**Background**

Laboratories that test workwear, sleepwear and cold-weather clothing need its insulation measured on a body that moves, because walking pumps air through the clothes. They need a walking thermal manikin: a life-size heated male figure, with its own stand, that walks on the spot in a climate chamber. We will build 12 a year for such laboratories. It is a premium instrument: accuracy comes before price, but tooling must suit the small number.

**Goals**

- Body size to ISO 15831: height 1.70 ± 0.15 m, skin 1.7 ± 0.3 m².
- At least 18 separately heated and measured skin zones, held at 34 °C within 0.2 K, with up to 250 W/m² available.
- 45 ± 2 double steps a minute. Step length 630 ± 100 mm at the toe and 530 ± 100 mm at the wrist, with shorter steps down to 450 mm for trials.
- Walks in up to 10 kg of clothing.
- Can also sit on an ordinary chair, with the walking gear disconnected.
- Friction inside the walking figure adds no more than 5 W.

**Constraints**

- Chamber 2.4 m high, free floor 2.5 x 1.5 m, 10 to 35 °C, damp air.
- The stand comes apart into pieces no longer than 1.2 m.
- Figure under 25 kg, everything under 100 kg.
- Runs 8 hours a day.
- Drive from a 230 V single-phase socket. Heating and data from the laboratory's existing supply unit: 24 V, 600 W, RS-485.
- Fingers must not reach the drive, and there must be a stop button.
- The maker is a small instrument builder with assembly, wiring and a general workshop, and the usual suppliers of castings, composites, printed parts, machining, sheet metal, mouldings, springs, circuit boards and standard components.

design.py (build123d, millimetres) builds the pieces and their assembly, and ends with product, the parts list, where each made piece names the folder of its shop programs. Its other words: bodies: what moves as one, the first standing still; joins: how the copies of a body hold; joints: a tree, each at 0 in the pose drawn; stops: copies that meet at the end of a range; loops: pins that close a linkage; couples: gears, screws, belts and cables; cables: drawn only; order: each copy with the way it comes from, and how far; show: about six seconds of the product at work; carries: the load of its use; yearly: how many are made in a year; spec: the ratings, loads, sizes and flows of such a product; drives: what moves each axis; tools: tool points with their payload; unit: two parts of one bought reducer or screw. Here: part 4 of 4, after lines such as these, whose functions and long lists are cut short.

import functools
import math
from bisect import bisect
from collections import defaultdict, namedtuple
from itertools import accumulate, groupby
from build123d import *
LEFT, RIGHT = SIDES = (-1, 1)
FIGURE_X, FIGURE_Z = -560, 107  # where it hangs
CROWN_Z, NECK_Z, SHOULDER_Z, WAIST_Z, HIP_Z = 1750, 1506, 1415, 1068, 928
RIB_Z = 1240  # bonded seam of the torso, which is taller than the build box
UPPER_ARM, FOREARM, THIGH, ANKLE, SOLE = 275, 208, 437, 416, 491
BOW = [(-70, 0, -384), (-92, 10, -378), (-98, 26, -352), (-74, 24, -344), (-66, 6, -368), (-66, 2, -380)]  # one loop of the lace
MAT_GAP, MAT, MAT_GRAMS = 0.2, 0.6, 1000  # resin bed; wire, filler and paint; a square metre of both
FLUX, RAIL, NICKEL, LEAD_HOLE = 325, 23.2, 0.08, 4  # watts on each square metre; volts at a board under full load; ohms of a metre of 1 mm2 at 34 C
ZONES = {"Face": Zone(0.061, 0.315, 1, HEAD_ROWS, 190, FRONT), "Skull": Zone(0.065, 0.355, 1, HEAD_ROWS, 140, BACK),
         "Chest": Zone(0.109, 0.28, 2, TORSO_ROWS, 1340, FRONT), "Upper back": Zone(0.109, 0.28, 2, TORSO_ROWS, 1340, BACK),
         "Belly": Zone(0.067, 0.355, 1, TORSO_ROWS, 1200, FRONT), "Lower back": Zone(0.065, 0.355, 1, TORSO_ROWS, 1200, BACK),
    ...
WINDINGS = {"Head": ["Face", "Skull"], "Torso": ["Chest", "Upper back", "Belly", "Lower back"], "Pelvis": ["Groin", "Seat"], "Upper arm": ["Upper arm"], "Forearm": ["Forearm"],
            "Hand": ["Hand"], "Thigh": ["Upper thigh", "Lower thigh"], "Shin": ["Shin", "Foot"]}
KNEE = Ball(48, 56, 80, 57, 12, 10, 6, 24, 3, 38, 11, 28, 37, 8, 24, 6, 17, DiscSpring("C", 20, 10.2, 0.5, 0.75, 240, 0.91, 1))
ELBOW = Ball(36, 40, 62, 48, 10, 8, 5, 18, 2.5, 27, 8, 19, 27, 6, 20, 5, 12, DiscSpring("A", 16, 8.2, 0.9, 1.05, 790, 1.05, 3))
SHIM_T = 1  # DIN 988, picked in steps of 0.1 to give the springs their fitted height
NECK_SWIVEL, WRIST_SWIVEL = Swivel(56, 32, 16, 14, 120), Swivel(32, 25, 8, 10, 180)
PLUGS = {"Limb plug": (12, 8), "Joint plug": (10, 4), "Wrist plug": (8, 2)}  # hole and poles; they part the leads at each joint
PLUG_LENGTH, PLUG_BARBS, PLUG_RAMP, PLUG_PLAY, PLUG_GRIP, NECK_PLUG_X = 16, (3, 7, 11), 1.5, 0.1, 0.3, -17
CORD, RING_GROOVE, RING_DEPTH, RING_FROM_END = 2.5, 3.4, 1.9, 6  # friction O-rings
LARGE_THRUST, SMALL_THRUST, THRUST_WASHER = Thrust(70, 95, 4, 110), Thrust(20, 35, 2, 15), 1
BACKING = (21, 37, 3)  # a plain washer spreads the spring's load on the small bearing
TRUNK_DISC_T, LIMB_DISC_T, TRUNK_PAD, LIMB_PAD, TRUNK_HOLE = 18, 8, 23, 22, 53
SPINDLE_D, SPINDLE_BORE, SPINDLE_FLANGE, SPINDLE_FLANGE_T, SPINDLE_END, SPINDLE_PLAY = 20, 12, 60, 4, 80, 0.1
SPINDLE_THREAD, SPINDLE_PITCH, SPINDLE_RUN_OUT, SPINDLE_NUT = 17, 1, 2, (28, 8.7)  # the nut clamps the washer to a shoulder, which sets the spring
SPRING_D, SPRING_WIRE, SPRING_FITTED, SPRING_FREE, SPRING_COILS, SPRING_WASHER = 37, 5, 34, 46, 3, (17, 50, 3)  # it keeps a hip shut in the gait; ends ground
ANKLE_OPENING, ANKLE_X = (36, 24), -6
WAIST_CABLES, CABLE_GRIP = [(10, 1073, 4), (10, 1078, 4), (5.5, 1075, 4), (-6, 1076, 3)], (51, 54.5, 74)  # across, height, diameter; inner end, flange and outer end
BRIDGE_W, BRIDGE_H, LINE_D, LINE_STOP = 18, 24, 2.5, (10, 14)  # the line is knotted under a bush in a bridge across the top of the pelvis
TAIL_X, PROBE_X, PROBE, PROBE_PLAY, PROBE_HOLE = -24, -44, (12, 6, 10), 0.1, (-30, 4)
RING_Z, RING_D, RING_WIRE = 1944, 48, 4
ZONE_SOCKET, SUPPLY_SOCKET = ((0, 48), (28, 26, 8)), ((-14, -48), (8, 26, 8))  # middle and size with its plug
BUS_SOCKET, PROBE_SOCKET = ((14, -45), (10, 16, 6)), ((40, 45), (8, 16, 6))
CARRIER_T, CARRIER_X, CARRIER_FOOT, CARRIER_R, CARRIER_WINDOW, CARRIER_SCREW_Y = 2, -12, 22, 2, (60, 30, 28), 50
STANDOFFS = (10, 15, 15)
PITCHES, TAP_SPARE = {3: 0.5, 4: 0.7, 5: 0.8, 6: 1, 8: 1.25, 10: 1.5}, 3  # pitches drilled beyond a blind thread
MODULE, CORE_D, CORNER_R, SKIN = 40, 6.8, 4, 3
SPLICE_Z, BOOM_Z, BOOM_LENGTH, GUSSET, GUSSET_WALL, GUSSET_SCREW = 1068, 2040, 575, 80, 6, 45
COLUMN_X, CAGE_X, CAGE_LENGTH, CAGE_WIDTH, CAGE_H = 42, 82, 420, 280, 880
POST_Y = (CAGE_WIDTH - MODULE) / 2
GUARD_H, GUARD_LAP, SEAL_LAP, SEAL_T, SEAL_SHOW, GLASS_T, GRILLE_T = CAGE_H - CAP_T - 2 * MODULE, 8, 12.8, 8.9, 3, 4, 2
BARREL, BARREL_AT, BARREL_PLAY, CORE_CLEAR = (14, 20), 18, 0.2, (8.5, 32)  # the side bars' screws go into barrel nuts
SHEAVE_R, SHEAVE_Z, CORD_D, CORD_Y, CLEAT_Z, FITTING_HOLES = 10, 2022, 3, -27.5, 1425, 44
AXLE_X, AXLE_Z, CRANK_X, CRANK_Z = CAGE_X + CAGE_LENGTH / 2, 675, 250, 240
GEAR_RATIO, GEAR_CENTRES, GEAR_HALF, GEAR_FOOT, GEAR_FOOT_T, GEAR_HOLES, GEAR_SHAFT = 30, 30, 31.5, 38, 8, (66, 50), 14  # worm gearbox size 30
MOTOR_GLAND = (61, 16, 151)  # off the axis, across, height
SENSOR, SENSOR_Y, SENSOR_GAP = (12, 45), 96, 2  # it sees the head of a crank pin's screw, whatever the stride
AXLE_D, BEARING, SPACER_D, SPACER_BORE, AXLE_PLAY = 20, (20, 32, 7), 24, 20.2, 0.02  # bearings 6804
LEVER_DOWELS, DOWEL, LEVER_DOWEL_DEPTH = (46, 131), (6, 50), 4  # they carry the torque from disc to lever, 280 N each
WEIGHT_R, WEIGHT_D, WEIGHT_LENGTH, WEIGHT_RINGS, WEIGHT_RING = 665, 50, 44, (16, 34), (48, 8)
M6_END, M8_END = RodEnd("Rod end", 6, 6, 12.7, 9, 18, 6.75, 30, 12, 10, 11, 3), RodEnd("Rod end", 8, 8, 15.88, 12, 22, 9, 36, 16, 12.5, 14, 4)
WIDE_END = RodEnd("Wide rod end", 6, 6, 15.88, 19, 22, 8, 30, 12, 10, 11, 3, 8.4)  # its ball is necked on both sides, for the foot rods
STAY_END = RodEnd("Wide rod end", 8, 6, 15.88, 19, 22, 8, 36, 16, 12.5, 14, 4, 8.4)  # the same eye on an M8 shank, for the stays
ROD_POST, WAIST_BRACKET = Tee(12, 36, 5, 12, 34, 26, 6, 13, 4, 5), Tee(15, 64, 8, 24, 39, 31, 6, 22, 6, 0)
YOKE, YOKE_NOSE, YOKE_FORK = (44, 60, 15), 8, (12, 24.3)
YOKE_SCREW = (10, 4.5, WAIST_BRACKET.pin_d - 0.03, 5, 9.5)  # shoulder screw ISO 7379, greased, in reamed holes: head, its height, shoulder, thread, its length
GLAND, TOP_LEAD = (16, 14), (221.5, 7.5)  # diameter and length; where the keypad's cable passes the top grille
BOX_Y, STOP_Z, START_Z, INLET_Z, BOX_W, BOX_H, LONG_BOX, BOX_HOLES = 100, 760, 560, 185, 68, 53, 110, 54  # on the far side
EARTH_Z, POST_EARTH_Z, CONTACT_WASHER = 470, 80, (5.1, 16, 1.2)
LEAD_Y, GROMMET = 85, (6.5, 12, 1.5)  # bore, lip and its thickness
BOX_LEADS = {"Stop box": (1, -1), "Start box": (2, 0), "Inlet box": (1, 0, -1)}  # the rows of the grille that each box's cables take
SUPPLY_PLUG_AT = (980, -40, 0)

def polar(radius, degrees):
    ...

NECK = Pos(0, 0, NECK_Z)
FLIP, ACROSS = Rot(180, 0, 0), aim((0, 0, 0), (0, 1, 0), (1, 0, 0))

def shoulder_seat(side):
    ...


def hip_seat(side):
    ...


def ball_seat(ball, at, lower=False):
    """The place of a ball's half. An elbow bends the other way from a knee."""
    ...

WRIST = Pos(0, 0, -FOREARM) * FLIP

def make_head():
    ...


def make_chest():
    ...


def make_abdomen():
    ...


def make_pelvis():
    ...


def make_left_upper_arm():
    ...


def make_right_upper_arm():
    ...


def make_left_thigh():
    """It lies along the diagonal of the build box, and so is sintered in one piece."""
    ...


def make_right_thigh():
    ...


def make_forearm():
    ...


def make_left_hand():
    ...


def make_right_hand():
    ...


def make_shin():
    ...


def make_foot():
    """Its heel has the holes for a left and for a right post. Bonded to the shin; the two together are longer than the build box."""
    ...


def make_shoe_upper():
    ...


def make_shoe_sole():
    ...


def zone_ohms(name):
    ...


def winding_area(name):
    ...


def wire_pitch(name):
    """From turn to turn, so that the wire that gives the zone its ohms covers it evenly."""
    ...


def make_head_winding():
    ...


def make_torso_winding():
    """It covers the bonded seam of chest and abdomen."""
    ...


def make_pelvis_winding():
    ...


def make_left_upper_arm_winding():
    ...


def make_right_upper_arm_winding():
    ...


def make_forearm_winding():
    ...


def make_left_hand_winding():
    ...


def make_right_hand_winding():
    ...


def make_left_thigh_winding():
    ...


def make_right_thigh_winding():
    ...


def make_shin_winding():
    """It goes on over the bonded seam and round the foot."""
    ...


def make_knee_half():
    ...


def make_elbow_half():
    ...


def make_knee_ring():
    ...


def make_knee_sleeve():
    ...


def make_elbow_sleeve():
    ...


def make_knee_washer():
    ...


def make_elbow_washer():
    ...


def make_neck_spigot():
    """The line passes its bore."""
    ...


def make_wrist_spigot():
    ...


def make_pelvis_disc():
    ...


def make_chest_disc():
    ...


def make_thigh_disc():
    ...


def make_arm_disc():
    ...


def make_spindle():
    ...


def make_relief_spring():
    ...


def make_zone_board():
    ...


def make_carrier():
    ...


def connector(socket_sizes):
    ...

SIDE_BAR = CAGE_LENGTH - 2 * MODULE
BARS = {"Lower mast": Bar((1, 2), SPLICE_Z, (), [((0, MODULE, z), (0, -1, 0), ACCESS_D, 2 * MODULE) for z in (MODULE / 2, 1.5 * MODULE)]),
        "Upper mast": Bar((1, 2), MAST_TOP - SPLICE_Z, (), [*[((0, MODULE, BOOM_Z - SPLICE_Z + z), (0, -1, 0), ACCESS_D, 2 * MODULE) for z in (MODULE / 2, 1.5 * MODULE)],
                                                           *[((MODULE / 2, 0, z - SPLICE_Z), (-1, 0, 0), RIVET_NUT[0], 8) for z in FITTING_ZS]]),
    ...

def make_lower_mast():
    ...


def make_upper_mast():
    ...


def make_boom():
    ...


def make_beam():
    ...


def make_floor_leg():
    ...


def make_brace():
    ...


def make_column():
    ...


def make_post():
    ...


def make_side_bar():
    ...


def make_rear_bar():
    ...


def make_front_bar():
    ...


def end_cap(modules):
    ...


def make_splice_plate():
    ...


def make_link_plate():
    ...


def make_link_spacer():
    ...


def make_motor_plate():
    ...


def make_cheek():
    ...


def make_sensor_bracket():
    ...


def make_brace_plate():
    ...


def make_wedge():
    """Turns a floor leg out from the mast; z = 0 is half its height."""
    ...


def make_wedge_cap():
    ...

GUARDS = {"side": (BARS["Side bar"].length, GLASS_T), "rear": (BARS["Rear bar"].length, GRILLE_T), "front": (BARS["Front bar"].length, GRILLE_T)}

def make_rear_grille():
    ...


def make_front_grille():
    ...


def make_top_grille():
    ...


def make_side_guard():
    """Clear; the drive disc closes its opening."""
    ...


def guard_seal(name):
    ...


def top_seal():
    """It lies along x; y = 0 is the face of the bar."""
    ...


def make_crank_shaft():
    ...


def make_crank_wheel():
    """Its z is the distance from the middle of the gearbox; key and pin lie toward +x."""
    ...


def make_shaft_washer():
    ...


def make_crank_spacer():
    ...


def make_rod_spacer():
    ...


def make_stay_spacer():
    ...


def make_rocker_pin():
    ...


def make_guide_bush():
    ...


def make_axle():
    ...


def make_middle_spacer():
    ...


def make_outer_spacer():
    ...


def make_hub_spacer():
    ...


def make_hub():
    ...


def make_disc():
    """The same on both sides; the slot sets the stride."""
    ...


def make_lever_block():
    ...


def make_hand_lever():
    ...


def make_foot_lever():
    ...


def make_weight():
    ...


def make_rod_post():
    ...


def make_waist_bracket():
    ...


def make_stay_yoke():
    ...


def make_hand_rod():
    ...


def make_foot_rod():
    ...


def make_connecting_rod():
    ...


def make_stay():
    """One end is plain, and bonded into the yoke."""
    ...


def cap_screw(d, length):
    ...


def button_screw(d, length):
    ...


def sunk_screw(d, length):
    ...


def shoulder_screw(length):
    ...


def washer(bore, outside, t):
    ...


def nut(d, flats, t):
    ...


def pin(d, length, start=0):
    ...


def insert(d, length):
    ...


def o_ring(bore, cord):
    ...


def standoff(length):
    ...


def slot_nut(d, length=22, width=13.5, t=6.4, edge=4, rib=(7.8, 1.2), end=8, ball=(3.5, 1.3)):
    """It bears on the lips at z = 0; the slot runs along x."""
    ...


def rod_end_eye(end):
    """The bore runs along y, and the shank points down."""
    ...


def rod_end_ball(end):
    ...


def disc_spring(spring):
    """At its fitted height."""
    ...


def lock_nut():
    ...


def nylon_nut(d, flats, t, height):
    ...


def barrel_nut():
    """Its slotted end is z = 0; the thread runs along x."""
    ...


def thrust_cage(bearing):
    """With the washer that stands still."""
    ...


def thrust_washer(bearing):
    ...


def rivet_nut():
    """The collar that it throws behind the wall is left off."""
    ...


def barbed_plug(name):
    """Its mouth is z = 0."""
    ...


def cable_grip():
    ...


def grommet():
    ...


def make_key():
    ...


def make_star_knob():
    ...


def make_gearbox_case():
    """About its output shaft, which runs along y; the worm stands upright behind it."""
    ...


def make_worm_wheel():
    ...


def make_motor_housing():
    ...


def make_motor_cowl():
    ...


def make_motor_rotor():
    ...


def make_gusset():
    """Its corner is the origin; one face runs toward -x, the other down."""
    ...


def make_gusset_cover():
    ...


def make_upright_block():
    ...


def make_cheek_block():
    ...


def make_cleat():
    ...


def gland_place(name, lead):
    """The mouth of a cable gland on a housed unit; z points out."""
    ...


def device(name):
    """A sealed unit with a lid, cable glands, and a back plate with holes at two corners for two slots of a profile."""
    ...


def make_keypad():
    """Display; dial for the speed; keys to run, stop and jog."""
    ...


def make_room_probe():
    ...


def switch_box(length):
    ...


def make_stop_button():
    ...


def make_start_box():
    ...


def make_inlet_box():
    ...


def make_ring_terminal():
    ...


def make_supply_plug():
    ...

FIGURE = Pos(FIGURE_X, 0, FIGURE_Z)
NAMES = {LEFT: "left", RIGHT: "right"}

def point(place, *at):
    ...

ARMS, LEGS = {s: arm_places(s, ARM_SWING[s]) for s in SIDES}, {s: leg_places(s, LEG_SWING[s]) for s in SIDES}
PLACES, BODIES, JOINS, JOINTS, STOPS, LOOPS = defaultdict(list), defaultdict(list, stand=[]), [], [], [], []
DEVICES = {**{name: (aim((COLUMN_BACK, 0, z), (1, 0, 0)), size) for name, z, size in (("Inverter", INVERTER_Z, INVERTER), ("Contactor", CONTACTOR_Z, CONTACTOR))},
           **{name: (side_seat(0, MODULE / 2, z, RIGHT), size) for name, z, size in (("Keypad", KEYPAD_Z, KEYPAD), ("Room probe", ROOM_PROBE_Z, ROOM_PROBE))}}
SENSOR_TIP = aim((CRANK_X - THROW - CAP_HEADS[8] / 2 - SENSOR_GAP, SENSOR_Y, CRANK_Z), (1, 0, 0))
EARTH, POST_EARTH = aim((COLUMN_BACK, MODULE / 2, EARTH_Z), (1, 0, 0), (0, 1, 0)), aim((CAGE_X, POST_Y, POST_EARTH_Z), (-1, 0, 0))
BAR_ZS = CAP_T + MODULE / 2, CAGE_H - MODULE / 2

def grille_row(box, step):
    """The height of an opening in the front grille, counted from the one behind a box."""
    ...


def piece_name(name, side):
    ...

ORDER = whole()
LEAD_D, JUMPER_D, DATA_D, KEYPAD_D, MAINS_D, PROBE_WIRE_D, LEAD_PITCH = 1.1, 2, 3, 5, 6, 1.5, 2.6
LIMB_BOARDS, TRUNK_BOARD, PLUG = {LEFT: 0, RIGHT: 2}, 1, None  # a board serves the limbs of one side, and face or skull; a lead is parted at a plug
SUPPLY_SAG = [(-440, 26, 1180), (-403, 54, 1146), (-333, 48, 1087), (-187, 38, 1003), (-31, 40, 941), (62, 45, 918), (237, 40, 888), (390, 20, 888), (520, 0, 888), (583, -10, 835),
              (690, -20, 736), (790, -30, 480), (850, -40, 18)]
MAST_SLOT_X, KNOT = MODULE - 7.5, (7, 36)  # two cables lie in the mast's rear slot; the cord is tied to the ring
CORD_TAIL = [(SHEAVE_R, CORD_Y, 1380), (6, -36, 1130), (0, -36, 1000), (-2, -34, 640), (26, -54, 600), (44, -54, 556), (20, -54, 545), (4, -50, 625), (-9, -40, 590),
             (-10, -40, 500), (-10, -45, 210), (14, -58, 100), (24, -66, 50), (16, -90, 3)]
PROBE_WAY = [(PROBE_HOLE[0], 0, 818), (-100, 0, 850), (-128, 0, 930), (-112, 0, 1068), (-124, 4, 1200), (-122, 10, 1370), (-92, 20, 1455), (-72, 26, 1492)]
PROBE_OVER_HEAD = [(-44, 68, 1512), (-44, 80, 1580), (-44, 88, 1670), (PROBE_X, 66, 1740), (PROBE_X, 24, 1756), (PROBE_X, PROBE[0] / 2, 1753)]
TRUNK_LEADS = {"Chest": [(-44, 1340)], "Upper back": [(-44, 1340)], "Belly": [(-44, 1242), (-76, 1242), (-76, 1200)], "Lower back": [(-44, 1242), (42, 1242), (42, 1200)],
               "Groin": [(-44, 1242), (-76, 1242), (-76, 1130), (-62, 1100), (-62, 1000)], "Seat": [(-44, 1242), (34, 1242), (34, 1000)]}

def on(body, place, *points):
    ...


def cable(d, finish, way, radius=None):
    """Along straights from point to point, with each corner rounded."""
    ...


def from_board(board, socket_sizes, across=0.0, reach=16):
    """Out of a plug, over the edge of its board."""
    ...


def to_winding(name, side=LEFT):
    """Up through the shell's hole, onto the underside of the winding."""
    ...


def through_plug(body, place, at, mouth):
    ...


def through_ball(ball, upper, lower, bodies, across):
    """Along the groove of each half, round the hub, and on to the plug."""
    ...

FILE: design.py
def through_spindle(seat, body, turn):
    at = polar(2.2, turn)
    return on("trunk", seat, (*at, -SPINDLE_END - 18)) + through_plug(body, seat, at, PLUG_LENGTH - SPINDLE_END) + on(body, seat, (*at, LIMB_PAD + 14))


def zone_leads():
    for side, word in NAMES.items():
        board, neck = LIMB_BOARDS[side], FIGURE * NECK
        for k, zone in enumerate(("Upper thigh", "Lower thigh", "Shin", "Foot")):
            y = side * (3 + k * LEAD_PITCH)
            way = from_board(board, ZONE_SOCKET, -y) + on("trunk", FIGURE, (24, y, 1242), (24, y, 1030)) + through_spindle(FIGURE * hip_seat(side), f"{word} thigh", 90 * k)
            if k > 1:
                way += through_ball(KNEE, LEGS[side].ball, LEGS[side].lower * FLIP, (f"{word} kneecap", f"{word} shin"), 3 * k - 7.5)
            if zone == "Foot":
                way += on(f"{word} shin", LEGS[side].lower, (ANKLE_X, 0, 20 - ANKLE), (ANKLE_X, 0, ZONES[zone].lead_z))
            yield way + to_winding(zone, side)
        for k, zone in enumerate(("Upper arm", "Forearm", "Hand")):
            places = ARMS[side]
            way = from_board(board, ZONE_SOCKET, side * (3 + k * LEAD_PITCH), 70) + through_spindle(FIGURE * shoulder_seat(side), f"{word} upper arm", 120 * k)
            if k:
                way += through_ball(ELBOW, places.ball * ball_seat(ELBOW, (0, 0, 0)), places.lower * ball_seat(ELBOW, (0, 0, 0), lower=True),
                                    (f"{word} upper arm", f"{word} forearm"), 3 * k - 4.5)
            if zone == "Hand":
                wrist = places.lower * WRIST
                way += on(f"{word} forearm", wrist, (0, 0, -45)) + through_plug(f"{word} forearm", wrist, (0, 0), WRIST_SWIVEL.half) + on(f"{word} hand", wrist, (0, 0, 44))
            yield way + to_winding(zone, side)
        at = NECK_PLUG_X, side * 2
        way = from_board(board, ZONE_SOCKET, side * (3 + 3 * LEAD_PITCH), 70) + on("trunk", neck, (*at, -60)) + through_plug("trunk", neck, at, NECK_SWIVEL.half)
        yield way + on("head", neck, (*at, 70)) + to_winding("Face" if side == LEFT else "Skull")
    for k, (zone, corners) in enumerate(TRUNK_LEADS.items()):
        y = SIDES[k % 2] * (3 + k // 2 * LEAD_PITCH)
        yield from_board(TRUNK_BOARD, ZONE_SOCKET, -y)[:1] + on("trunk", FIGURE, *[(x, y, z) for x, z in corners]) + to_winding(zone)


def to_supply_plug(board, socket_sizes, y, z):
    """Out through the notch at the back of the waist, over the cage, and down to the floor."""
    inside = from_board(board, socket_sizes, 0, 16) + on("trunk", FIGURE, (CARRIER_X - 4, y, WAIST_Z + CARRIER_WINDOW[2] - 7), (24, y, z), (CABLE_GRIP[0] - 3, y, z), (CABLE_GRIP[2] + 3, y, z), (94, y, z))
    return inside + on("stand", Pos(0, y, z - WAIST_Z - 8), *SUPPLY_SAG, (SUPPLY_PLUG_AT[0], *SUPPLY_SAG[-1][1:]))


def stand_cables():
    def from_box(name, lead, x):
        z = grille_row(name, BOX_LEADS[name][lead])
        return [(CAGE_X, LEAD_Y, z), (x, LEAD_Y, z)]

    def from_gland(name, lead, reach):
        return [tuple(point(DEVICES[name][0] * gland_place(name, lead), 0, 0, out)) for out in (0, reach)]

    def down_the_mast(name, lead, y):
        z = from_gland(name, lead, 20)[1][2]
        return [*from_gland(name, lead, 20), (MODULE + 10, 30, z - 25), (MODULE + 10, y / 2, z - 55), (MAST_SLOT_X, y / 2, z - 85), (MAST_SLOT_X, y, z - 95),
                (MAST_SLOT_X, y, CAGE_H + 70), (MAST_SLOT_X, y / 2, CAGE_H + 60), (MODULE + 15, y / 2, CAGE_H + 10)]

    lug, post_lug = (point(place, 20, 0, CONTACT_WASHER[2] + 2.5) for place in (EARTH, POST_EARTH))
    motor_box, sensor = (CRANK_X + GEAR_CENTRES, MOTOR_GLAND[0], CRANK_Z + MOTOR_GLAND[2]), point(SENSOR_TIP, 0, 0, -SENSOR[1])
    mains, coil, counter = from_gland("Contactor", "mains", 19), from_gland("Contactor", "coil", 19), from_gland("Inverter", "sensor", 64)
    yield MAINS_D, "grey rubber", [*from_box("Inlet box", 0, 128), (128, 68, 400), (128, *mains[1][1:]), *mains[::-1]]
    yield MAINS_D, "grey rubber", [*from_box("Inlet box", 1, 136), (136, 100, 300), (136, 100, 660), *from_box("Stop box", 0, 136)[::-1]]
    yield MAINS_D, "grey rubber", [*from_box("Stop box", 1, 128), *from_box("Start box", 0, 128)[::-1]]
    yield MAINS_D, "grey rubber", [*from_box("Start box", 1, 150), (190, *coil[1][1:]), *coil[::-1]]
    yield MAINS_D, "grey rubber", [from_gland(*end, 0)[0] for end in (("Contactor", "inverter"), ("Inverter", "mains"))]
    yield MAINS_D, "grey rubber", [*from_gland("Inverter", "motor", 50), (motor_box[0], 30, 622), (*motor_box[:2], 590), motor_box]
    yield DATA_D, "black rubber", [tuple(sensor), (sensor.X - 10, SENSOR_Y, CRANK_Z), (sensor.X - 10, SENSOR_Y, counter[1][2]), (counter[1][0], 60, counter[1][2]), *counter[::-1]]
    yield KEYPAD_D, "grey rubber", [*down_the_mast("Keypad", "inverter", -3), (*TOP_LEAD, CAGE_H + 10), (*TOP_LEAD, BAR_ZS[1] - 6), *from_gland("Inverter", "keypad", 6)[::-1]]
    yield DATA_D, "grey rubber", [*down_the_mast("Room probe", "bus", 4), *[(x, y - 11, z) for x, y, z in [*SUPPLY_SAG[6:], (SUPPLY_PLUG_AT[0], *SUPPLY_SAG[-1][1:])]]]
    yield DATA_D, "#8fae2a rubber", [*from_box("Inlet box", 2, 150), (150, 66, 300), (lug.X, 66, 420), (lug.X, 66, EARTH_Z), tuple(lug)]
    yield DATA_D, "#8fae2a rubber", [(post_lug.X, POST_Y, INLET_Z - LONG_BOX / 2), tuple(post_lug)]


def cables():
    for whole_way in zone_leads():
        for way in (list(run) for parted, run in groupby(whole_way, lambda at: at is PLUG) if not parted):
            for pole, finish in ((1, "red plastic"), (-1, "white plastic")):
                ends = [Plane(at, z_dir=at - near).x_dir * pole * 0.6 for (_, at), (_, near) in (way[:2], way[:-3:-1])]
                beside = [ends[0], *[Vector(1, 1, 1) * pole * 0.4] * (len(way) - 2), ends[1]]
                yield cable(LEAD_D, finish, [(body, at + off) for (body, at), off in zip(way, beside)], 8)
    for k, (y, z, d) in enumerate(WAIST_CABLES):
        finish, socket_sizes = ("#9c4a3c rubber", SUPPLY_SOCKET) if k < len(STANDOFFS) else ("grey rubber", BUS_SOCKET)
        yield cable(d, finish, to_supply_plug(k % len(STANDOFFS), socket_sizes, y, z), 200)
    for board in (0, 1):
        yield cable(JUMPER_D, "black rubber", from_board(board, BUS_SOCKET, 3, 10) + from_board(board + 1, BUS_SOCKET, -3, 10)[::-1])
    inside = from_board(2, PROBE_SOCKET) + on("trunk", FIGURE, (-78, -12, 1242), (-78, -12, 1130), (-60, -12, 1100), (-60, 0, 990), (PROBE_HOLE[0], 0, 900))
    yield cable(PROBE_WIRE_D, "black rubber", inside + on("trunk", FIGURE, *PROBE_WAY) + on("head", FIGURE, *PROBE_OVER_HEAD), 60)
    ring_low, ring_high = RING_Z - FIGURE_Z - RING_D / 2, RING_Z + RING_D / 2
    line = on("trunk", FIGURE, (0, 0, WAIST_Z - BRIDGE_H), (0, 0, NECK_Z - 40)) + on("head", FIGURE, (0, 0, CROWN_Z - 20)) + on("trunk", FIGURE, (0, 0, ring_low))
    yield cable(LINE_D, "grey fabric", line)  # braided, 5 kN; untied from the ring, head and torso lift off along it
    yield cable(LINE_D, "grey fabric", on("trunk", FIGURE, (-8, 0, ring_low + 2), (TAIL_X, 0, ring_low - 22)) + on("head", FIGURE, (TAIL_X, 0, CROWN_Z - 30)), 60)
    over = SHEAVE_Z + SHEAVE_R
    cord = on("stand", Pos(), (FIGURE_X, 0, over), (FIGURE_X + 4 * SHEAVE_R, 0, over), (-2 * MODULE - GUSSET, CORD_Y, over), (SHEAVE_R, CORD_Y, over), (SHEAVE_R, CORD_Y, CLEAT_Z))
    yield cable(CORD_D, "#d8b032 fabric", on("trunk", Pos(), (FIGURE_X, 0, ring_high)) + cord, SHEAVE_R)
    yield cable(KNOT[0], "#d8b032 fabric", on("trunk", Pos(), (FIGURE_X, 0, ring_high), (FIGURE_X, 0, ring_high + KNOT[1])))
    yield cable(CORD_D, "#d8b032 fabric", on("stand", Pos(), (SHEAVE_R, CORD_Y, CLEAT_Z), *CORD_TAIL), 200)
    for side, word in NAMES.items():
        for way in SIDES:
            yield cable(3, "black rubber", on(f"{word} shin", LEGS[side].lower, *[(x, way * y, z) for x, y, z in BOW]), 40)
    for d, finish, points in stand_cables():
        yield cable(d, finish, on("stand", Pos(), *points))


def copies(name, piece):
    return [place * piece for place in PLACES[name]]


if __name__ == "__main__":
    assembly = Compound(children=[
        *copies("Beam", make_beam()),  # Beam
        *copies("Lower mast", make_lower_mast()),  # Lower mast
        *copies("Floor leg", make_floor_leg()),  # Floor leg
        *copies("Brace", make_brace()),  # Brace
        *copies("Wedge", make_wedge()),  # Wedge
        *copies("Wedge cap", make_wedge_cap()),  # Wedge cap
        *copies("Brace plate", make_brace_plate()),  # Brace plate
        *copies("Upper mast", make_upper_mast()),  # Upper mast
        *copies("Boom", make_boom()),  # Boom
        *copies("Gusset", make_gusset()),  # Gusset
        *copies("Gusset cover", make_gusset_cover()),  # Gusset cover
        *copies("Upright block", make_upright_block()),  # Upright block
        *copies("Cheek block", make_cheek_block()),  # Cheek block
        *copies("Cleat", make_cleat()),  # Cleat
        *copies("Keypad", make_keypad()),  # Keypad
        *copies("Room probe", make_room_probe()),  # Room probe
        *copies("Splice plate", make_splice_plate()),  # Splice plate
        *copies("Column", make_column()),  # Column
        *copies("Motor plate", make_motor_plate()),  # Motor plate
        *copies("Ring terminal", make_ring_terminal()),  # Ring terminal
        *copies("Cheek", make_cheek()),  # Cheek
        *copies("Sensor bracket", make_sensor_bracket()),  # Sensor bracket
        *copies("Step sensor", pin(*SENSOR, -SENSOR[1])),  # Step sensor
        *copies("Gearbox case", make_gearbox_case()),  # Gearbox case
        *copies("Motor housing", make_motor_housing()),  # Motor housing
        *copies("Motor cowl", make_motor_cowl()),  # Motor cowl
        *copies("Motor rotor", make_motor_rotor()),  # Motor rotor
        *copies("Worm wheel", make_worm_wheel()),  # Worm wheel
        *copies("Crank shaft", make_crank_shaft()),  # Crank shaft
        *copies("Key", make_key()),  # Key
        *copies("Crank wheel", make_crank_wheel()),  # Crank wheel
        *copies("Shaft washer", make_shaft_washer()),  # Shaft washer
        *copies("Connecting rod", make_connecting_rod()),  # Connecting rod
        *copies("Crank spacer", make_crank_spacer()),  # Crank spacer
        *copies("Front bar", make_front_bar()),  # Front bar
        *copies("Front grille", make_front_grille()),  # Front grille
        *copies("Post", make_post()),  # Post
        *copies("Side bar", make_side_bar()),  # Side bar
        *copies("Side guard", make_side_guard()),  # Side guard
        *copies("Rear bar", make_rear_bar()),  # Rear bar
        *copies("Rear grille", make_rear_grille()),  # Rear grille
        *copies("Middle spacer", make_middle_spacer()),  # Middle spacer
        *copies("Axle", make_axle()),  # Axle
        *copies("Hub", make_hub()),  # Hub
        *copies("Hub spacer", make_hub_spacer()),  # Hub spacer
        *copies("Disc", make_disc()),  # Disc
        *copies("Lever block", make_lever_block()),  # Lever block
        *copies("Hand lever", make_hand_lever()),  # Hand lever
        *copies("Weight", make_weight()),  # Weight
        *copies("Foot lever", make_foot_lever()),  # Foot lever
        *copies("Rocker pin", make_rocker_pin()),  # Rocker pin
        *copies("Guide bush", make_guide_bush()),  # Guide bush
        *copies("Outer spacer", make_outer_spacer()),  # Outer spacer
        *copies("Star knob", make_star_knob()),  # Star knob
        *copies("Top grille", make_top_grille()),  # Top grille
        *copies("Rod post", make_rod_post()),  # Rod post
        *copies("Waist bracket", make_waist_bracket()),  # Waist bracket
        *copies("Stop button", make_stop_button()),  # Stop button
        *copies("Start box", make_start_box()),  # Start box
        *copies("Inlet box", make_inlet_box()),  # Inlet box
        *copies("Link spacer", make_link_spacer()),  # Link spacer
        *copies("Link plate", make_link_plate()),  # Link plate
        *copies("Pelvis", make_pelvis()),  # Pelvis
        *copies("Pelvis disc", make_pelvis_disc()),  # Pelvis disc
        *copies("Left thigh", make_left_thigh()),  # Left thigh
        *copies("Spindle", make_spindle()),  # Spindle
        *copies("Thigh disc", make_thigh_disc()),  # Thigh disc
        *copies("Knee half", make_knee_half()),  # Knee half
        *copies("Knee ring", make_knee_ring()),  # Knee ring
        *copies("Knee sleeve", make_knee_sleeve()),  # Knee sleeve
        *copies("Knee washer", make_knee_washer()),  # Knee washer
        *copies("Shin", make_shin()),  # Shin
        *copies("Foot", make_foot()),  # Foot
        *copies("Shoe upper", make_shoe_upper()),  # Shoe upper
        *copies("Shoe sole", make_shoe_sole()),  # Shoe sole
        *copies("Relief spring", make_relief_spring()),  # Relief spring
        *copies("Right thigh", make_right_thigh()),  # Right thigh
        *copies("Carrier", make_carrier()),  # Carrier
        *copies("Zone board", make_zone_board()),  # Zone board
        *copies("Chest", make_chest()),  # Chest
        *copies("Chest disc", make_chest_disc()),  # Chest disc
        *copies("Abdomen", make_abdomen()),  # Abdomen
        *copies("Left upper arm", make_left_upper_arm()),  # Left upper arm
        *copies("Arm disc", make_arm_disc()),  # Arm disc
        *copies("Elbow half", make_elbow_half()),  # Elbow half
        *copies("Elbow sleeve", make_elbow_sleeve()),  # Elbow sleeve
        *copies("Elbow washer", make_elbow_washer()),  # Elbow washer
        *copies("Forearm", make_forearm()),  # Forearm
        *copies("Wrist spigot", make_wrist_spigot()),  # Wrist spigot
        *copies("Left hand", make_left_hand()),  # Left hand
        *copies("Right upper arm", make_right_upper_arm()),  # Right upper arm
        *copies("Right hand", make_right_hand()),  # Right hand
        *copies("Neck spigot", make_neck_spigot()),  # Neck spigot
        *copies("Head", make_head()),  # Head
        *copies("Rod spacer", make_rod_spacer()),  # Rod spacer
        *copies("Stay spacer", make_stay_spacer()),  # Stay spacer
        *copies("Stay", make_stay()),  # Stay
        *copies("Stay yoke", make_stay_yoke()),  # Stay yoke
        *copies("Hand rod", make_hand_rod()),  # Hand rod
        *copies("Foot rod", make_foot_rod()),  # Foot rod
        *copies("Supply plug", make_supply_plug()),  # Supply plug
        *copies("Head winding", make_head_winding()),  # Head winding
        *copies("Torso winding", make_torso_winding()),  # Torso winding
        *copies("Pelvis winding", make_pelvis_winding()),  # Pelvis winding
        *copies("Left upper arm winding", make_left_upper_arm_winding()),  # Left upper arm winding
        *copies("Right upper arm winding", make_right_upper_arm_winding()),  # Right upper arm winding
        *copies("Forearm winding", make_forearm_winding()),  # Forearm winding
        *copies("Left hand winding", make_left_hand_winding()),  # Left hand winding
        *copies("Right hand winding", make_right_hand_winding()),  # Right hand winding
        *copies("Left thigh winding", make_left_thigh_winding()),  # Left thigh winding
        *copies("Right thigh winding", make_right_thigh_winding()),  # Right thigh winding
        *copies("Shin winding", make_shin_winding()),  # Shin winding
        *copies("Air probe", pin(PROBE[0], sum(PROBE[1:]))),  # Air probe
        *copies("Barrel nut", barrel_nut()),  # Barrel nut
        *copies("Bearing inner ring", washer(BEARING[0], 23.8, BEARING[2])),  # Bearing inner ring
        *copies("Bearing outer ring", washer(24.2, *BEARING[1:])),  # Bearing outer ring
        *copies("Bus connector", connector(BUS_SOCKET)),  # Bus connector
        *copies("Button screw M3x6", button_screw(3, 6)),  # Button screw M3x6
        *copies("Button screw M4x10", button_screw(4, 10)),  # Button screw M4x10
        *copies("Button screw M4x16", button_screw(4, 16)),  # Button screw M4x16
        *copies("Button screw M5x12", button_screw(5, 12)),  # Button screw M5x12
        *copies("Button screw M5x30", button_screw(5, 30)),  # Button screw M5x30
        *copies("Button screw M6x12", button_screw(6, 12)),  # Button screw M6x12
        *copies("Button screw M8x16", button_screw(8, 16)),  # Button screw M8x16
        *copies("Button screw M8x20", button_screw(8, 20)),  # Button screw M8x20
        *copies("Button screw M8x30", button_screw(8, 30)),  # Button screw M8x30
        *copies("Button screw M8x35", button_screw(8, 35)),  # Button screw M8x35
        *copies("Button screw M8x75", button_screw(8, 75)),  # Button screw M8x75
        *copies("Cable grip", cable_grip()),  # Cable grip
        *copies("Cap screw M4x8", cap_screw(4, 8)),  # Cap screw M4x8
        *copies("Cap screw M4x12", cap_screw(4, 12)),  # Cap screw M4x12
        *copies("Cap screw M4x16", cap_screw(4, 16)),  # Cap screw M4x16
        *copies("Cap screw M5x70", cap_screw(5, 70)),  # Cap screw M5x70
        *copies("Cap screw M6x14", cap_screw(6, 14)),  # Cap screw M6x14
        *copies("Cap screw M6x16", cap_screw(6, 16)),  # Cap screw M6x16
        *copies("Cap screw M6x25", cap_screw(6, 25)),  # Cap screw M6x25
        *copies("Cap screw M6x35", cap_screw(6, 35)),  # Cap screw M6x35
        *copies("Cap screw M6x40", cap_screw(6, 40)),  # Cap screw M6x40
        *copies("Cap screw M8x16", cap_screw(8, 16)),  # Cap screw M8x16
        *copies("Cap screw M8x20", cap_screw(8, 20)),  # Cap screw M8x20
        *copies("Cap screw M8x30", cap_screw(8, 30)),  # Cap screw M8x30
        *copies("Cap screw M8x40", cap_screw(8, 40)),  # Cap screw M8x40
        *copies("Contact washer", washer(*CONTACT_WASHER)),  # Contact washer
        *copies("Contactor", device("Contactor")),  # Contactor
        *copies("Elbow disc spring", disc_spring(ELBOW.spring)),  # Elbow disc spring
        *copies("Elbow shim", washer(ELBOW.shim_bore, ELBOW.washer, SHIM_T)),  # Elbow shim
        *copies("End cap 40x40", end_cap((1, 1))),  # End cap 40x40
        *copies("End cap 40x80", end_cap((1, 2))),  # End cap 40x80
        *copies("End cap 80x160", end_cap((2, 4))),  # End cap 80x160
        *copies("Front seal", guard_seal("front")),  # Front seal
        *copies("Grommet", grommet()),  # Grommet
        *copies("Insert M4x8", insert(4, 8)),  # Insert M4x8
        *copies("Insert M5x8", insert(5, 8)),  # Insert M5x8
        *copies("Insert M6x10", insert(6, 10)),  # Insert M6x10
        *copies("Inverter", device("Inverter")),  # Inverter
        *copies("Joint plug", barbed_plug("Joint plug")),  # Joint plug
        *copies("Knee disc spring", disc_spring(KNEE.spring)),  # Knee disc spring
        *copies("Knee shim", washer(KNEE.shim_bore, KNEE.washer, SHIM_T)),  # Knee shim
        *copies("Large washer M5", washer(5.3, 15, 1)),  # Large washer M5
        *copies("Large washer M8", washer(8.4, 24, 2)),  # Large washer M8
        *copies("Large washer M10", washer(10.5, 30, 2.5)),  # Large washer M10
        *copies("Large washer M16", washer(*SPRING_WASHER)),  # Large washer M16
        *copies("Lever nut", slot_nut(6, 17, 10.6, 5, 3.2, (5.9, 0.9), 6, (3, 1.2))),  # Lever nut
        *copies("Limb plug", barbed_plug("Limb plug")),  # Limb plug
        *copies("Line stop", washer(LINE_D, *LINE_STOP)),  # Line stop
        *copies("Lock nut", lock_nut()),  # Lock nut
        *copies("Nut M3", nut(3, 5.5, 2.4)),  # Nut M3
        *copies("Nylon nut M5", nylon_nut(5, 8, 4.7, 6.2)),  # Nylon nut M5
        *copies("Shoulder screw", shoulder_screw(YOKE[1])),  # Shoulder screw
        *copies("O-ring 28", o_ring(28, CORD)),  # O-ring 28
        *copies("O-ring 52", o_ring(52, CORD)),  # O-ring 52
        *copies("Pin 6x20", pin(6, 20)),  # Pin 6x20
        *copies("Pin 6x50", pin(*DOWEL)),  # Pin 6x50
        *copies("Pin 8x24", pin(8, 24)),  # Pin 8x24
        *copies("Pin 8x28", pin(8, 28)),  # Pin 8x28
        *copies("Probe connector", connector(PROBE_SOCKET)),  # Probe connector
        *copies("Rear seal", guard_seal("rear")),  # Rear seal
        *copies("Ring", o_ring(RING_D - 2 * RING_WIRE, RING_WIRE)),  # Ring
        *copies("Rivet nut", rivet_nut()),  # Rivet nut
        *copies("Rod end M6", rod_end_eye(M6_END)),  # Rod end M6
        *copies("Rod end M8", rod_end_eye(M8_END)),  # Rod end M8
        *copies("Rod end ball M6", rod_end_ball(M6_END)),  # Rod end ball M6
        *copies("Rod end ball M8", rod_end_ball(M8_END)),  # Rod end ball M8
        *copies("Set screw M6x16", pin(6, 16, -16)),  # Set screw M6x16
        *copies("Side seal", guard_seal("side")),  # Side seal
        *copies("Slot nut M5", slot_nut(5)),  # Slot nut M5
        *copies("Slot nut M6", slot_nut(6)),  # Slot nut M6
        *copies("Slot nut M8", slot_nut(8)),  # Slot nut M8
        *copies("Standoff M3x10", standoff(10)),  # Standoff M3x10
        *copies("Standoff M3x15", standoff(15)),  # Standoff M3x15
        *copies("Stop box", switch_box(BOX_W)),  # Stop box
        *copies("Sunk screw M5x20", sunk_screw(5, 20)),  # Sunk screw M5x20
        *copies("Supply connector", connector(SUPPLY_SOCKET)),  # Supply connector
        *copies("Thin nut M6", nut(6, 10, 3)),  # Thin nut M6
        *copies("Thin nut M8", nut(8, 13, 4)),  # Thin nut M8
        *copies("Thin nut M12", nut(12, 18, 6)),  # Thin nut M12
        *copies("Thrust cage 20x35", thrust_cage(SMALL_THRUST)),  # Thrust cage 20x35
        *copies("Thrust cage 70x95", thrust_cage(LARGE_THRUST)),  # Thrust cage 70x95
        *copies("Thrust washer 20x35", thrust_washer(SMALL_THRUST)),  # Thrust washer 20x35
        *copies("Thrust washer 70x95", thrust_washer(LARGE_THRUST)),  # Thrust washer 70x95
        *copies("Top seal", top_seal()),  # Top seal
        *copies("Washer M5", washer(5.3, 10, 1)),  # Washer M5
        *copies("Washer M6", washer(6.4, 12, 1.6)),  # Washer M6
        *copies("Washer M20", washer(*BACKING)),  # Washer M20
        *copies("Weight ring", o_ring(*WEIGHT_RING)),  # Weight ring
        *copies("Wide rod end M6", rod_end_eye(WIDE_END)),  # Wide rod end M6
        *copies("Wide rod end M8", rod_end_eye(STAY_END)),  # Wide rod end M8
        *copies("Wide rod end ball M6", rod_end_ball(WIDE_END)),  # Wide rod end ball M6
        *copies("Wide rod end ball M8", rod_end_ball(STAY_END)),  # Wide rod end ball M8
        *copies("Wrist plug", barbed_plug("Wrist plug")),  # Wrist plug
        *copies("Zone connector", connector(ZONE_SOCKET)),  # Zone connector
    ])


def made(names, material, finish):
    return {name: {"folder": name.lower().replace(" ", "_"), "material": material, "finish": finish} for name in names.split(", ")}


def bought(name, material, finish, grams=None, *threads):
    return {"bought": name, "material": material, "finish": finish, **({"grams": grams} if grams else {}), **({"threads": threads} if threads else {})}


def thread(d, pitch, start, end, male=False):
    return {"male": male, "d": d, "pitch": pitch, "from": [0, 0, start], "to": [0, 0, end]}


STANDARDS = {"Cap screw": "ISO4762", "Button screw": "ISO7380", "Sunk screw": "ISO10642", "Insert": "INSERT", "Pin": "ISO2338", "Washer": "ISO7089", "Nut": "ISO4032",
             "Thin nut": "ISO4035", "Nylon nut": "ISO7040", "Set screw": "ISO4026"}
GEAR_MOTOR = "worm gearbox size 30, ratio 30, with motor 3 x 230 V 90 W 1340 rpm, frame 56"
ROD_ENDS = {M6_END: ("female rod end M6, right-hand, bore 6, 6.8 kN", 19.6, 5.4), M8_END: ("female rod end M8, right-hand, bore 8, 10 kN", 32.7, 10.3),
            WIDE_END: ("high-misalignment female rod end M6, right-hand, bore 6, tilt 25 degrees, 6 kN", 24, 13),
            STAY_END: ("high-misalignment female rod end M8, right-hand, bore 6, tilt 25 degrees, 6 kN", 32, 13)}
BALLS = {"Knee": KNEE, "Elbow": ELBOW}
STOP_STATION, TRAINER, CORNER_BRACKET = "mushroom stop button in a yellow box, rear cable entry, 1 NC, 230 V 3 A", "laced trainer, size 44", "corner bracket 80 x 80 x 40 with cover, slot 8"
AS_SET = {f"{word} elbow": 0 for word in NAMES.values()}  # their friction keeps them while it walks
SKIN_PAINT, ANODISED, BLACK = "#c9a078 paint", "anodised aluminium", "black plastic"

product = {
    "name": "Walking thermal manikin",
    "yearly": 12,
    "pieces": {
        **made("Head, Chest, Abdomen, Pelvis, Left upper arm, Right upper arm, Forearm, Left hand, Right hand, Left thigh, Right thigh, Shin, Foot", "PA12", SKIN_PAINT),
        **made("Knee half, Elbow half, Neck spigot, Wrist spigot, Pelvis disc, Chest disc, Thigh disc, Arm disc", "acetal (POM)", BLACK),
        **made("Spindle, Knee sleeve, Elbow sleeve, Rod spacer, Stay spacer, Crank spacer, Rocker pin, Crank shaft, Shaft washer, Axle", "stainless steel 303", "stainless steel"),
        **made("Knee washer, Elbow washer, Weight, Guide bush", "brass C360", "brass"),
        **made("Relief spring, Connecting rod, Knee ring", "stainless steel 304", "stainless steel"),
        **made("Zone board", "FR4", "green plastic"),
        **made("Carrier, Sensor bracket, Rear grille, Front grille, Top grille", "aluminium 5052-H32", ANODISED),

        **made(", ".join([*BARS, "Hand lever", "Foot lever"]), "aluminium 6063-T6", ANODISED),
        **made("Splice plate, Motor plate, Cheek, Link spacer, Wedge, Crank wheel, Hub, Lever block, Middle spacer, Outer spacer, Hub spacer", "aluminium 6061-T6", ANODISED),
        **made("Rod post, Waist bracket, Stay yoke", "aluminium 6061-T6", ANODISED),
        **made("Link plate, Brace plate, Hand rod", "aluminium 6061-T6", "black paint"),
        **made("Foot rod", "mild steel S235", "blackened steel"),  # it buckles at 220 N; the dressed leg asks 40
        **made("Stay", "steel C45", "blackened steel"),  # bright drawn bar
        **made("Wedge cap", "ABS", BLACK),
        **made("Disc", "PVC", "#3a3d3e plastic"),
        **made("Side guard", "PC", "clear"),
        **{name: {"bought": f"{STANDARDS[kind]} {size}", "finish": "brass" if kind == "Insert" else "zinc steel"}
           for name in PLACES for kind, _, size in [name.rpartition(" ")] if kind in STANDARDS},
        "Thin nut M12": {"bought": "ISO4035 M12x1"},
        "Lock nut": bought("self-locking slotted nut GUK M17 x 1, 28 x 8.7, nylon insert", "mild steel", "zinc steel", 22, thread(SPINDLE_THREAD, SPINDLE_PITCH, 0, SPINDLE_NUT[1])),
        "Shoulder screw": bought(f"shoulder screw {WAIST_BRACKET.pin_d} x {YOKE[1]}, M5, ISO 7379, 12.9", "alloy steel", "blackened steel", 17,
                                 thread(YOKE_SCREW[3], PITCHES[YOKE_SCREW[3]], -YOKE[1], -YOKE[1] - YOKE_SCREW[4], True)),
        "Barrel nut": bought("cross dowel barrel nut M8, 14 x 20, slotted, steel", "mild steel S235", "zinc steel", 19.7,
                             {"male": False, "d": 8, "pitch": PITCHES[8], "from": [-BARREL[0] / 2, 0, -BARREL[1] / 2], "to": [BARREL[0] / 2, 0, -BARREL[1] / 2]}),
        **{f"Thrust {part} {size.bore}x{size.d}": bought(f"needle thrust bearing AXK {size.bore}{size.d} with two washers AS", "bearing steel", "bright steel", share * size.grams)
           for size in (SMALL_THRUST, LARGE_THRUST) for part, share in (("cage", 0.75), ("washer", 0.25))},
        "Rivet nut": bought("blind rivet nut M4, reduced head, sheet 0.5-3, steel", "zinc steel", "zinc steel", 1.1, thread(4, PITCHES[4], -5.5, -10)),
        **{f"{name} disc spring": bought("disc spring DIN 2093 {0.series} {0.d}, {0.newtons} N, pressed to a height of {0.fitted}".format(ball.spring), "spring steel 51CrV4", "blackened steel", ball.spring.grams)
           for name, ball in BALLS.items()},
        **{f"{name} shim": bought(f"shim ring DIN 988, {ball.shim_bore} x {ball.washer} x {SHIM_T}", "spring steel", "bright steel") for name, ball in BALLS.items()},
        "Contact washer": bought("toothed contact washer M5, 16 x 1.2, for earthing", "spring steel", "zinc steel", 1.7),
        "Cable grip": bought("split cable entry insert 30 x 16 with strain relief, four cables", "rubber EPDM", "black rubber"),
        **{name: bought(f"barbed socket for a {bore} mm hole, with its keyed plug, {poles} poles, 3 A", "PA6", BLACK, bore / 4) for name, (bore, poles) in PLUGS.items()},
        **{f"O-ring {bore}": {"bought": f"ORING {bore}x{CORD}"} for bore in (28, 52)},
        "Weight ring": {"bought": "ORING {}x{}".format(*WEIGHT_RING)},
        **{f"Bearing {ring} ring": {"bought": "BEARING 6804"} for ring in ("inner", "outer")},
        **{piece_name(name, side) + " winding": bought(f"nickel heating wire in resin, 24 V {FLUX * winding_area(name):.0f} W, with a self-resetting cut-out 70 C in each zone: " +
                                                       ", ".join(f"{zone.lower()} {zone_ohms(zone):.0f} ohms, pitch {wire_pitch(zone):.1f}" for zone in zones),
                                                       "nickel wire in resin", SKIN_PAINT, round(MAT_GRAMS * winding_area(name)))
           for name, zones in WINDINGS.items() for side in SIDES},
        **{f"Slot nut M{d}": bought(f"T-slot nut for profile, slot 8, M{d}, drop-in with ball, steel", "mild steel", "zinc steel", grams, thread(d, PITCHES[d], 1.2, -6.4))
           for d, grams in ((5, 14.3), (6, 13.8), (8, 12.6))},
        "Lever nut": bought("T-slot nut for profile, slot 6, M6, drop-in with ball, steel", "mild steel", "zinc steel", 6.1, thread(6, 1, 0.9, -5)),
        **{f"{end.kind} M{end.d}": bought(name, "zinc steel", "zinc steel", grams, thread(end.d, PITCHES[end.d], -end.reach, end.thread - end.reach))
           for end, (name, grams, _) in ROD_ENDS.items()},
        **{f"{end.kind} ball M{end.d}": bought(name, "bearing steel", "chrome", grams) for end, (name, _, grams) in ROD_ENDS.items()},
        **{f"Standoff M3x{gap}": bought(f"male-female hexagon standoff M3 x {gap} + 6, 5.5 across flats, brass", "brass", "brass", 0.22 * gap,
                                        thread(3, 0.5, -0.75, -6, True), thread(3, 0.5, gap, gap - 6)) for gap in STANDOFFS},
        "Grommet": bought("square rubber grommet for a 10 mm hole, 2 mm panel", "rubber EPDM", "black rubber"),
        **{f"Large washer M{d}": bought(f"large or penny washer ISO7093 M{d}, {size}, zinc steel", "mild steel", "zinc steel", grams)
           for d, size, grams in ((5, "15 x 1", 1.2), (8, "24 x 2", 6.2), (10, "30 x 2.5", 12.2), (16, "50 x 3", 40.9))},
        "Key": bought("parallel key DIN6885 A 5 x 5 x 20, steel C45", "steel C45", "bright steel", 3.7),
        "Star knob": bought("five-lobe grip knob 50 with M10 x 25 stud", "pa6, glass-filled", BLACK, 60, thread(10, 1.5, 0, -25, True)),
        **{f"End cap {size}": bought(f"end cap for profile {size}, slot 8", "PA6", BLACK) for size in ("40x40", "40x80", "80x160")},
        **{f"{kind.capitalize()} seal": bought(f"panel seal for slot 8, for {t} mm panels, cut to length", "rubber EPDM", "black rubber")
           for kind, (_, t) in {**GUARDS, "top": (SIDE_BAR, GRILLE_T)}.items()},
        "Gusset": bought(CORNER_BRACKET, "aluminium", "black paint", 130),
        "Gusset cover": bought(CORNER_BRACKET, "PA6", BLACK, 14),
        "Upright block": bought("upright pulley block, 20 mm sheave, for cord to 5 mm", "stainless steel", "stainless steel", 30),
        "Cheek block": bought("cheek pulley block, 20 mm sheave, for cord to 5 mm", "stainless steel", "stainless steel", 30),
        "Cleat": bought("jamming cleat for cord of 3 to 6 mm", "stainless steel", "stainless steel", 45),
        "Ring": bought("welded ring 48 x 4, stainless", "stainless steel", "stainless steel", 15),
        "Line stop": bought("stop bush 10 x 14 for cord of 2.5 mm", "brass", "brass", 9),
        "Gearbox case": bought(GEAR_MOTOR, "aluminium", "#6d7370 paint", 900),
        "Worm wheel": bought(GEAR_MOTOR, "bronze", "bright steel", 300),
        "Motor housing": bought(GEAR_MOTOR, "aluminium", "#7b807e paint", 2200),
        "Motor cowl": bought(GEAR_MOTOR, "mild steel", "#59615e paint", 150),
        "Motor rotor": bought(GEAR_MOTOR, "steel", "bright steel", 850),
        "Inverter": bought("frequency inverter 1 x 230 V, 0.25 kW 1.7 A, with counter input, in a sealed housing IP54 with cable glands", "PC-ABS", "dark grey plastic", 950),
        "Contactor": bought("contactor 9 A, coil 230 V, with holding contact, in a sealed box IP54 with cable glands", "ABS", "grey plastic", 330),
        "Keypad": bought("remote keypad for the inverter, 24 V, with display, speed dial, and run, stop and jog keys, IP54", "PC-ABS", "dark grey plastic", 120),
        "Room probe": bought("air temperature transmitter Pt100 with stem, 24 V, RS-485", "PC", "light grey plastic", 80),
        "Stop box": bought(STOP_STATION, "ABS", "yellow plastic", 100),
        "Stop button": bought(STOP_STATION, "PA6", "red plastic", 28),
        "Start box": bought("push-button station 110 x 68, start and stop, 230 V 3 A", "ABS", "grey plastic", 180),
        "Inlet box": bought("mains inlet box IEC 60320 C14 with switch and fuse, 230 V 2 A", "ABS", "grey plastic", 170),
        "Ring terminal": bought("ring terminal M5, 1.5 mm2", "copper", "tin", 1.5),
        "Step sensor": bought("inductive proximity switch M12 x 45, 24 V, range 4 mm", "brass", "nickel", 25, thread(SENSOR[0], 1, 0, -SENSOR[1], True)),
        "Air probe": bought("temperature probe NTC 10k, 0.1 K, in a 12 mm plug", "PA6", "white plastic", 2),
        "Supply plug": bought("hooded plug, 6 x 16 A and 4 signal contacts, 24 V", "PA6", "grey plastic", 110),
        "Zone connector": bought("Micro-Fit 3.0 header with its keyed plug, 16 ways, 5 A", "PA6", BLACK, 9),
        "Supply connector": bought("Micro-Fit 3.0 header with its keyed plug, 2 ways, 8.5 A", "PA6", BLACK, 2),
        "Bus connector": bought("JST PH header with its keyed plug, 3 ways", "PA6", "white plastic", 1),
        "Probe connector": bought("JST PH header with its keyed plug, 2 ways", "PA6", "white plastic", 1),
        "Shoe upper": bought(TRAINER, "fabric", "#141414 rubber", 130),
        "Shoe sole": bought(TRAINER, "foam", "#dcdcdc rubber", 120),
    },
    "bodies": BODIES,
    "joins": JOINS,
    "joints": JOINTS,
    "stops": STOPS,
    "loops": LOOPS,
    "couples": [{"follows": "motor", "drive": "crank", "ratio": GEAR_RATIO, "between": ["Motor rotor-1", "Worm wheel-1"], "unit": True}],
    # 0.64 N m x 30 x 0.65; at 45 double steps a minute the dressed figure asks 7 N m, and 13 at its peak
    "drives": [{"joint": "crank", "by": ["Gearbox case-1", "Worm wheel-1"], "rated": 12.5, "peak": 26, "speed": 268}],
    "tools": [{"on": "Chest-1", "at": point(FIGURE, 0, 0, RIB_Z), "payload_kg": 10}],  # the clothing under test
    "carries": [{"on": ["Chest-1"], "newtons": 100}],
    "cables": list(cables()),
    "order": ORDER,  # every screw in a piece that moves is set with thread lock, of a kind for plastics in the discs and spigots
    "show": [{"move": {"crank": 360 * turns, "neck": neck, **AS_SET}, "seconds": 1.35, "steady": True} for turns, neck in enumerate((0, 0, 45, -30, 0), 1)],
    # The figure weighs 20 kg; stand and drive are an estimate. The watts are the drive's, without the heating. The windings are the skin: 34 C in use, 45 at most.
    "spec": {"grams": 75000, "volts": 230, "watts": 150, "hot": {copy: 45 for body in BODIES.values() for copy in body if " winding-" in copy}},
}
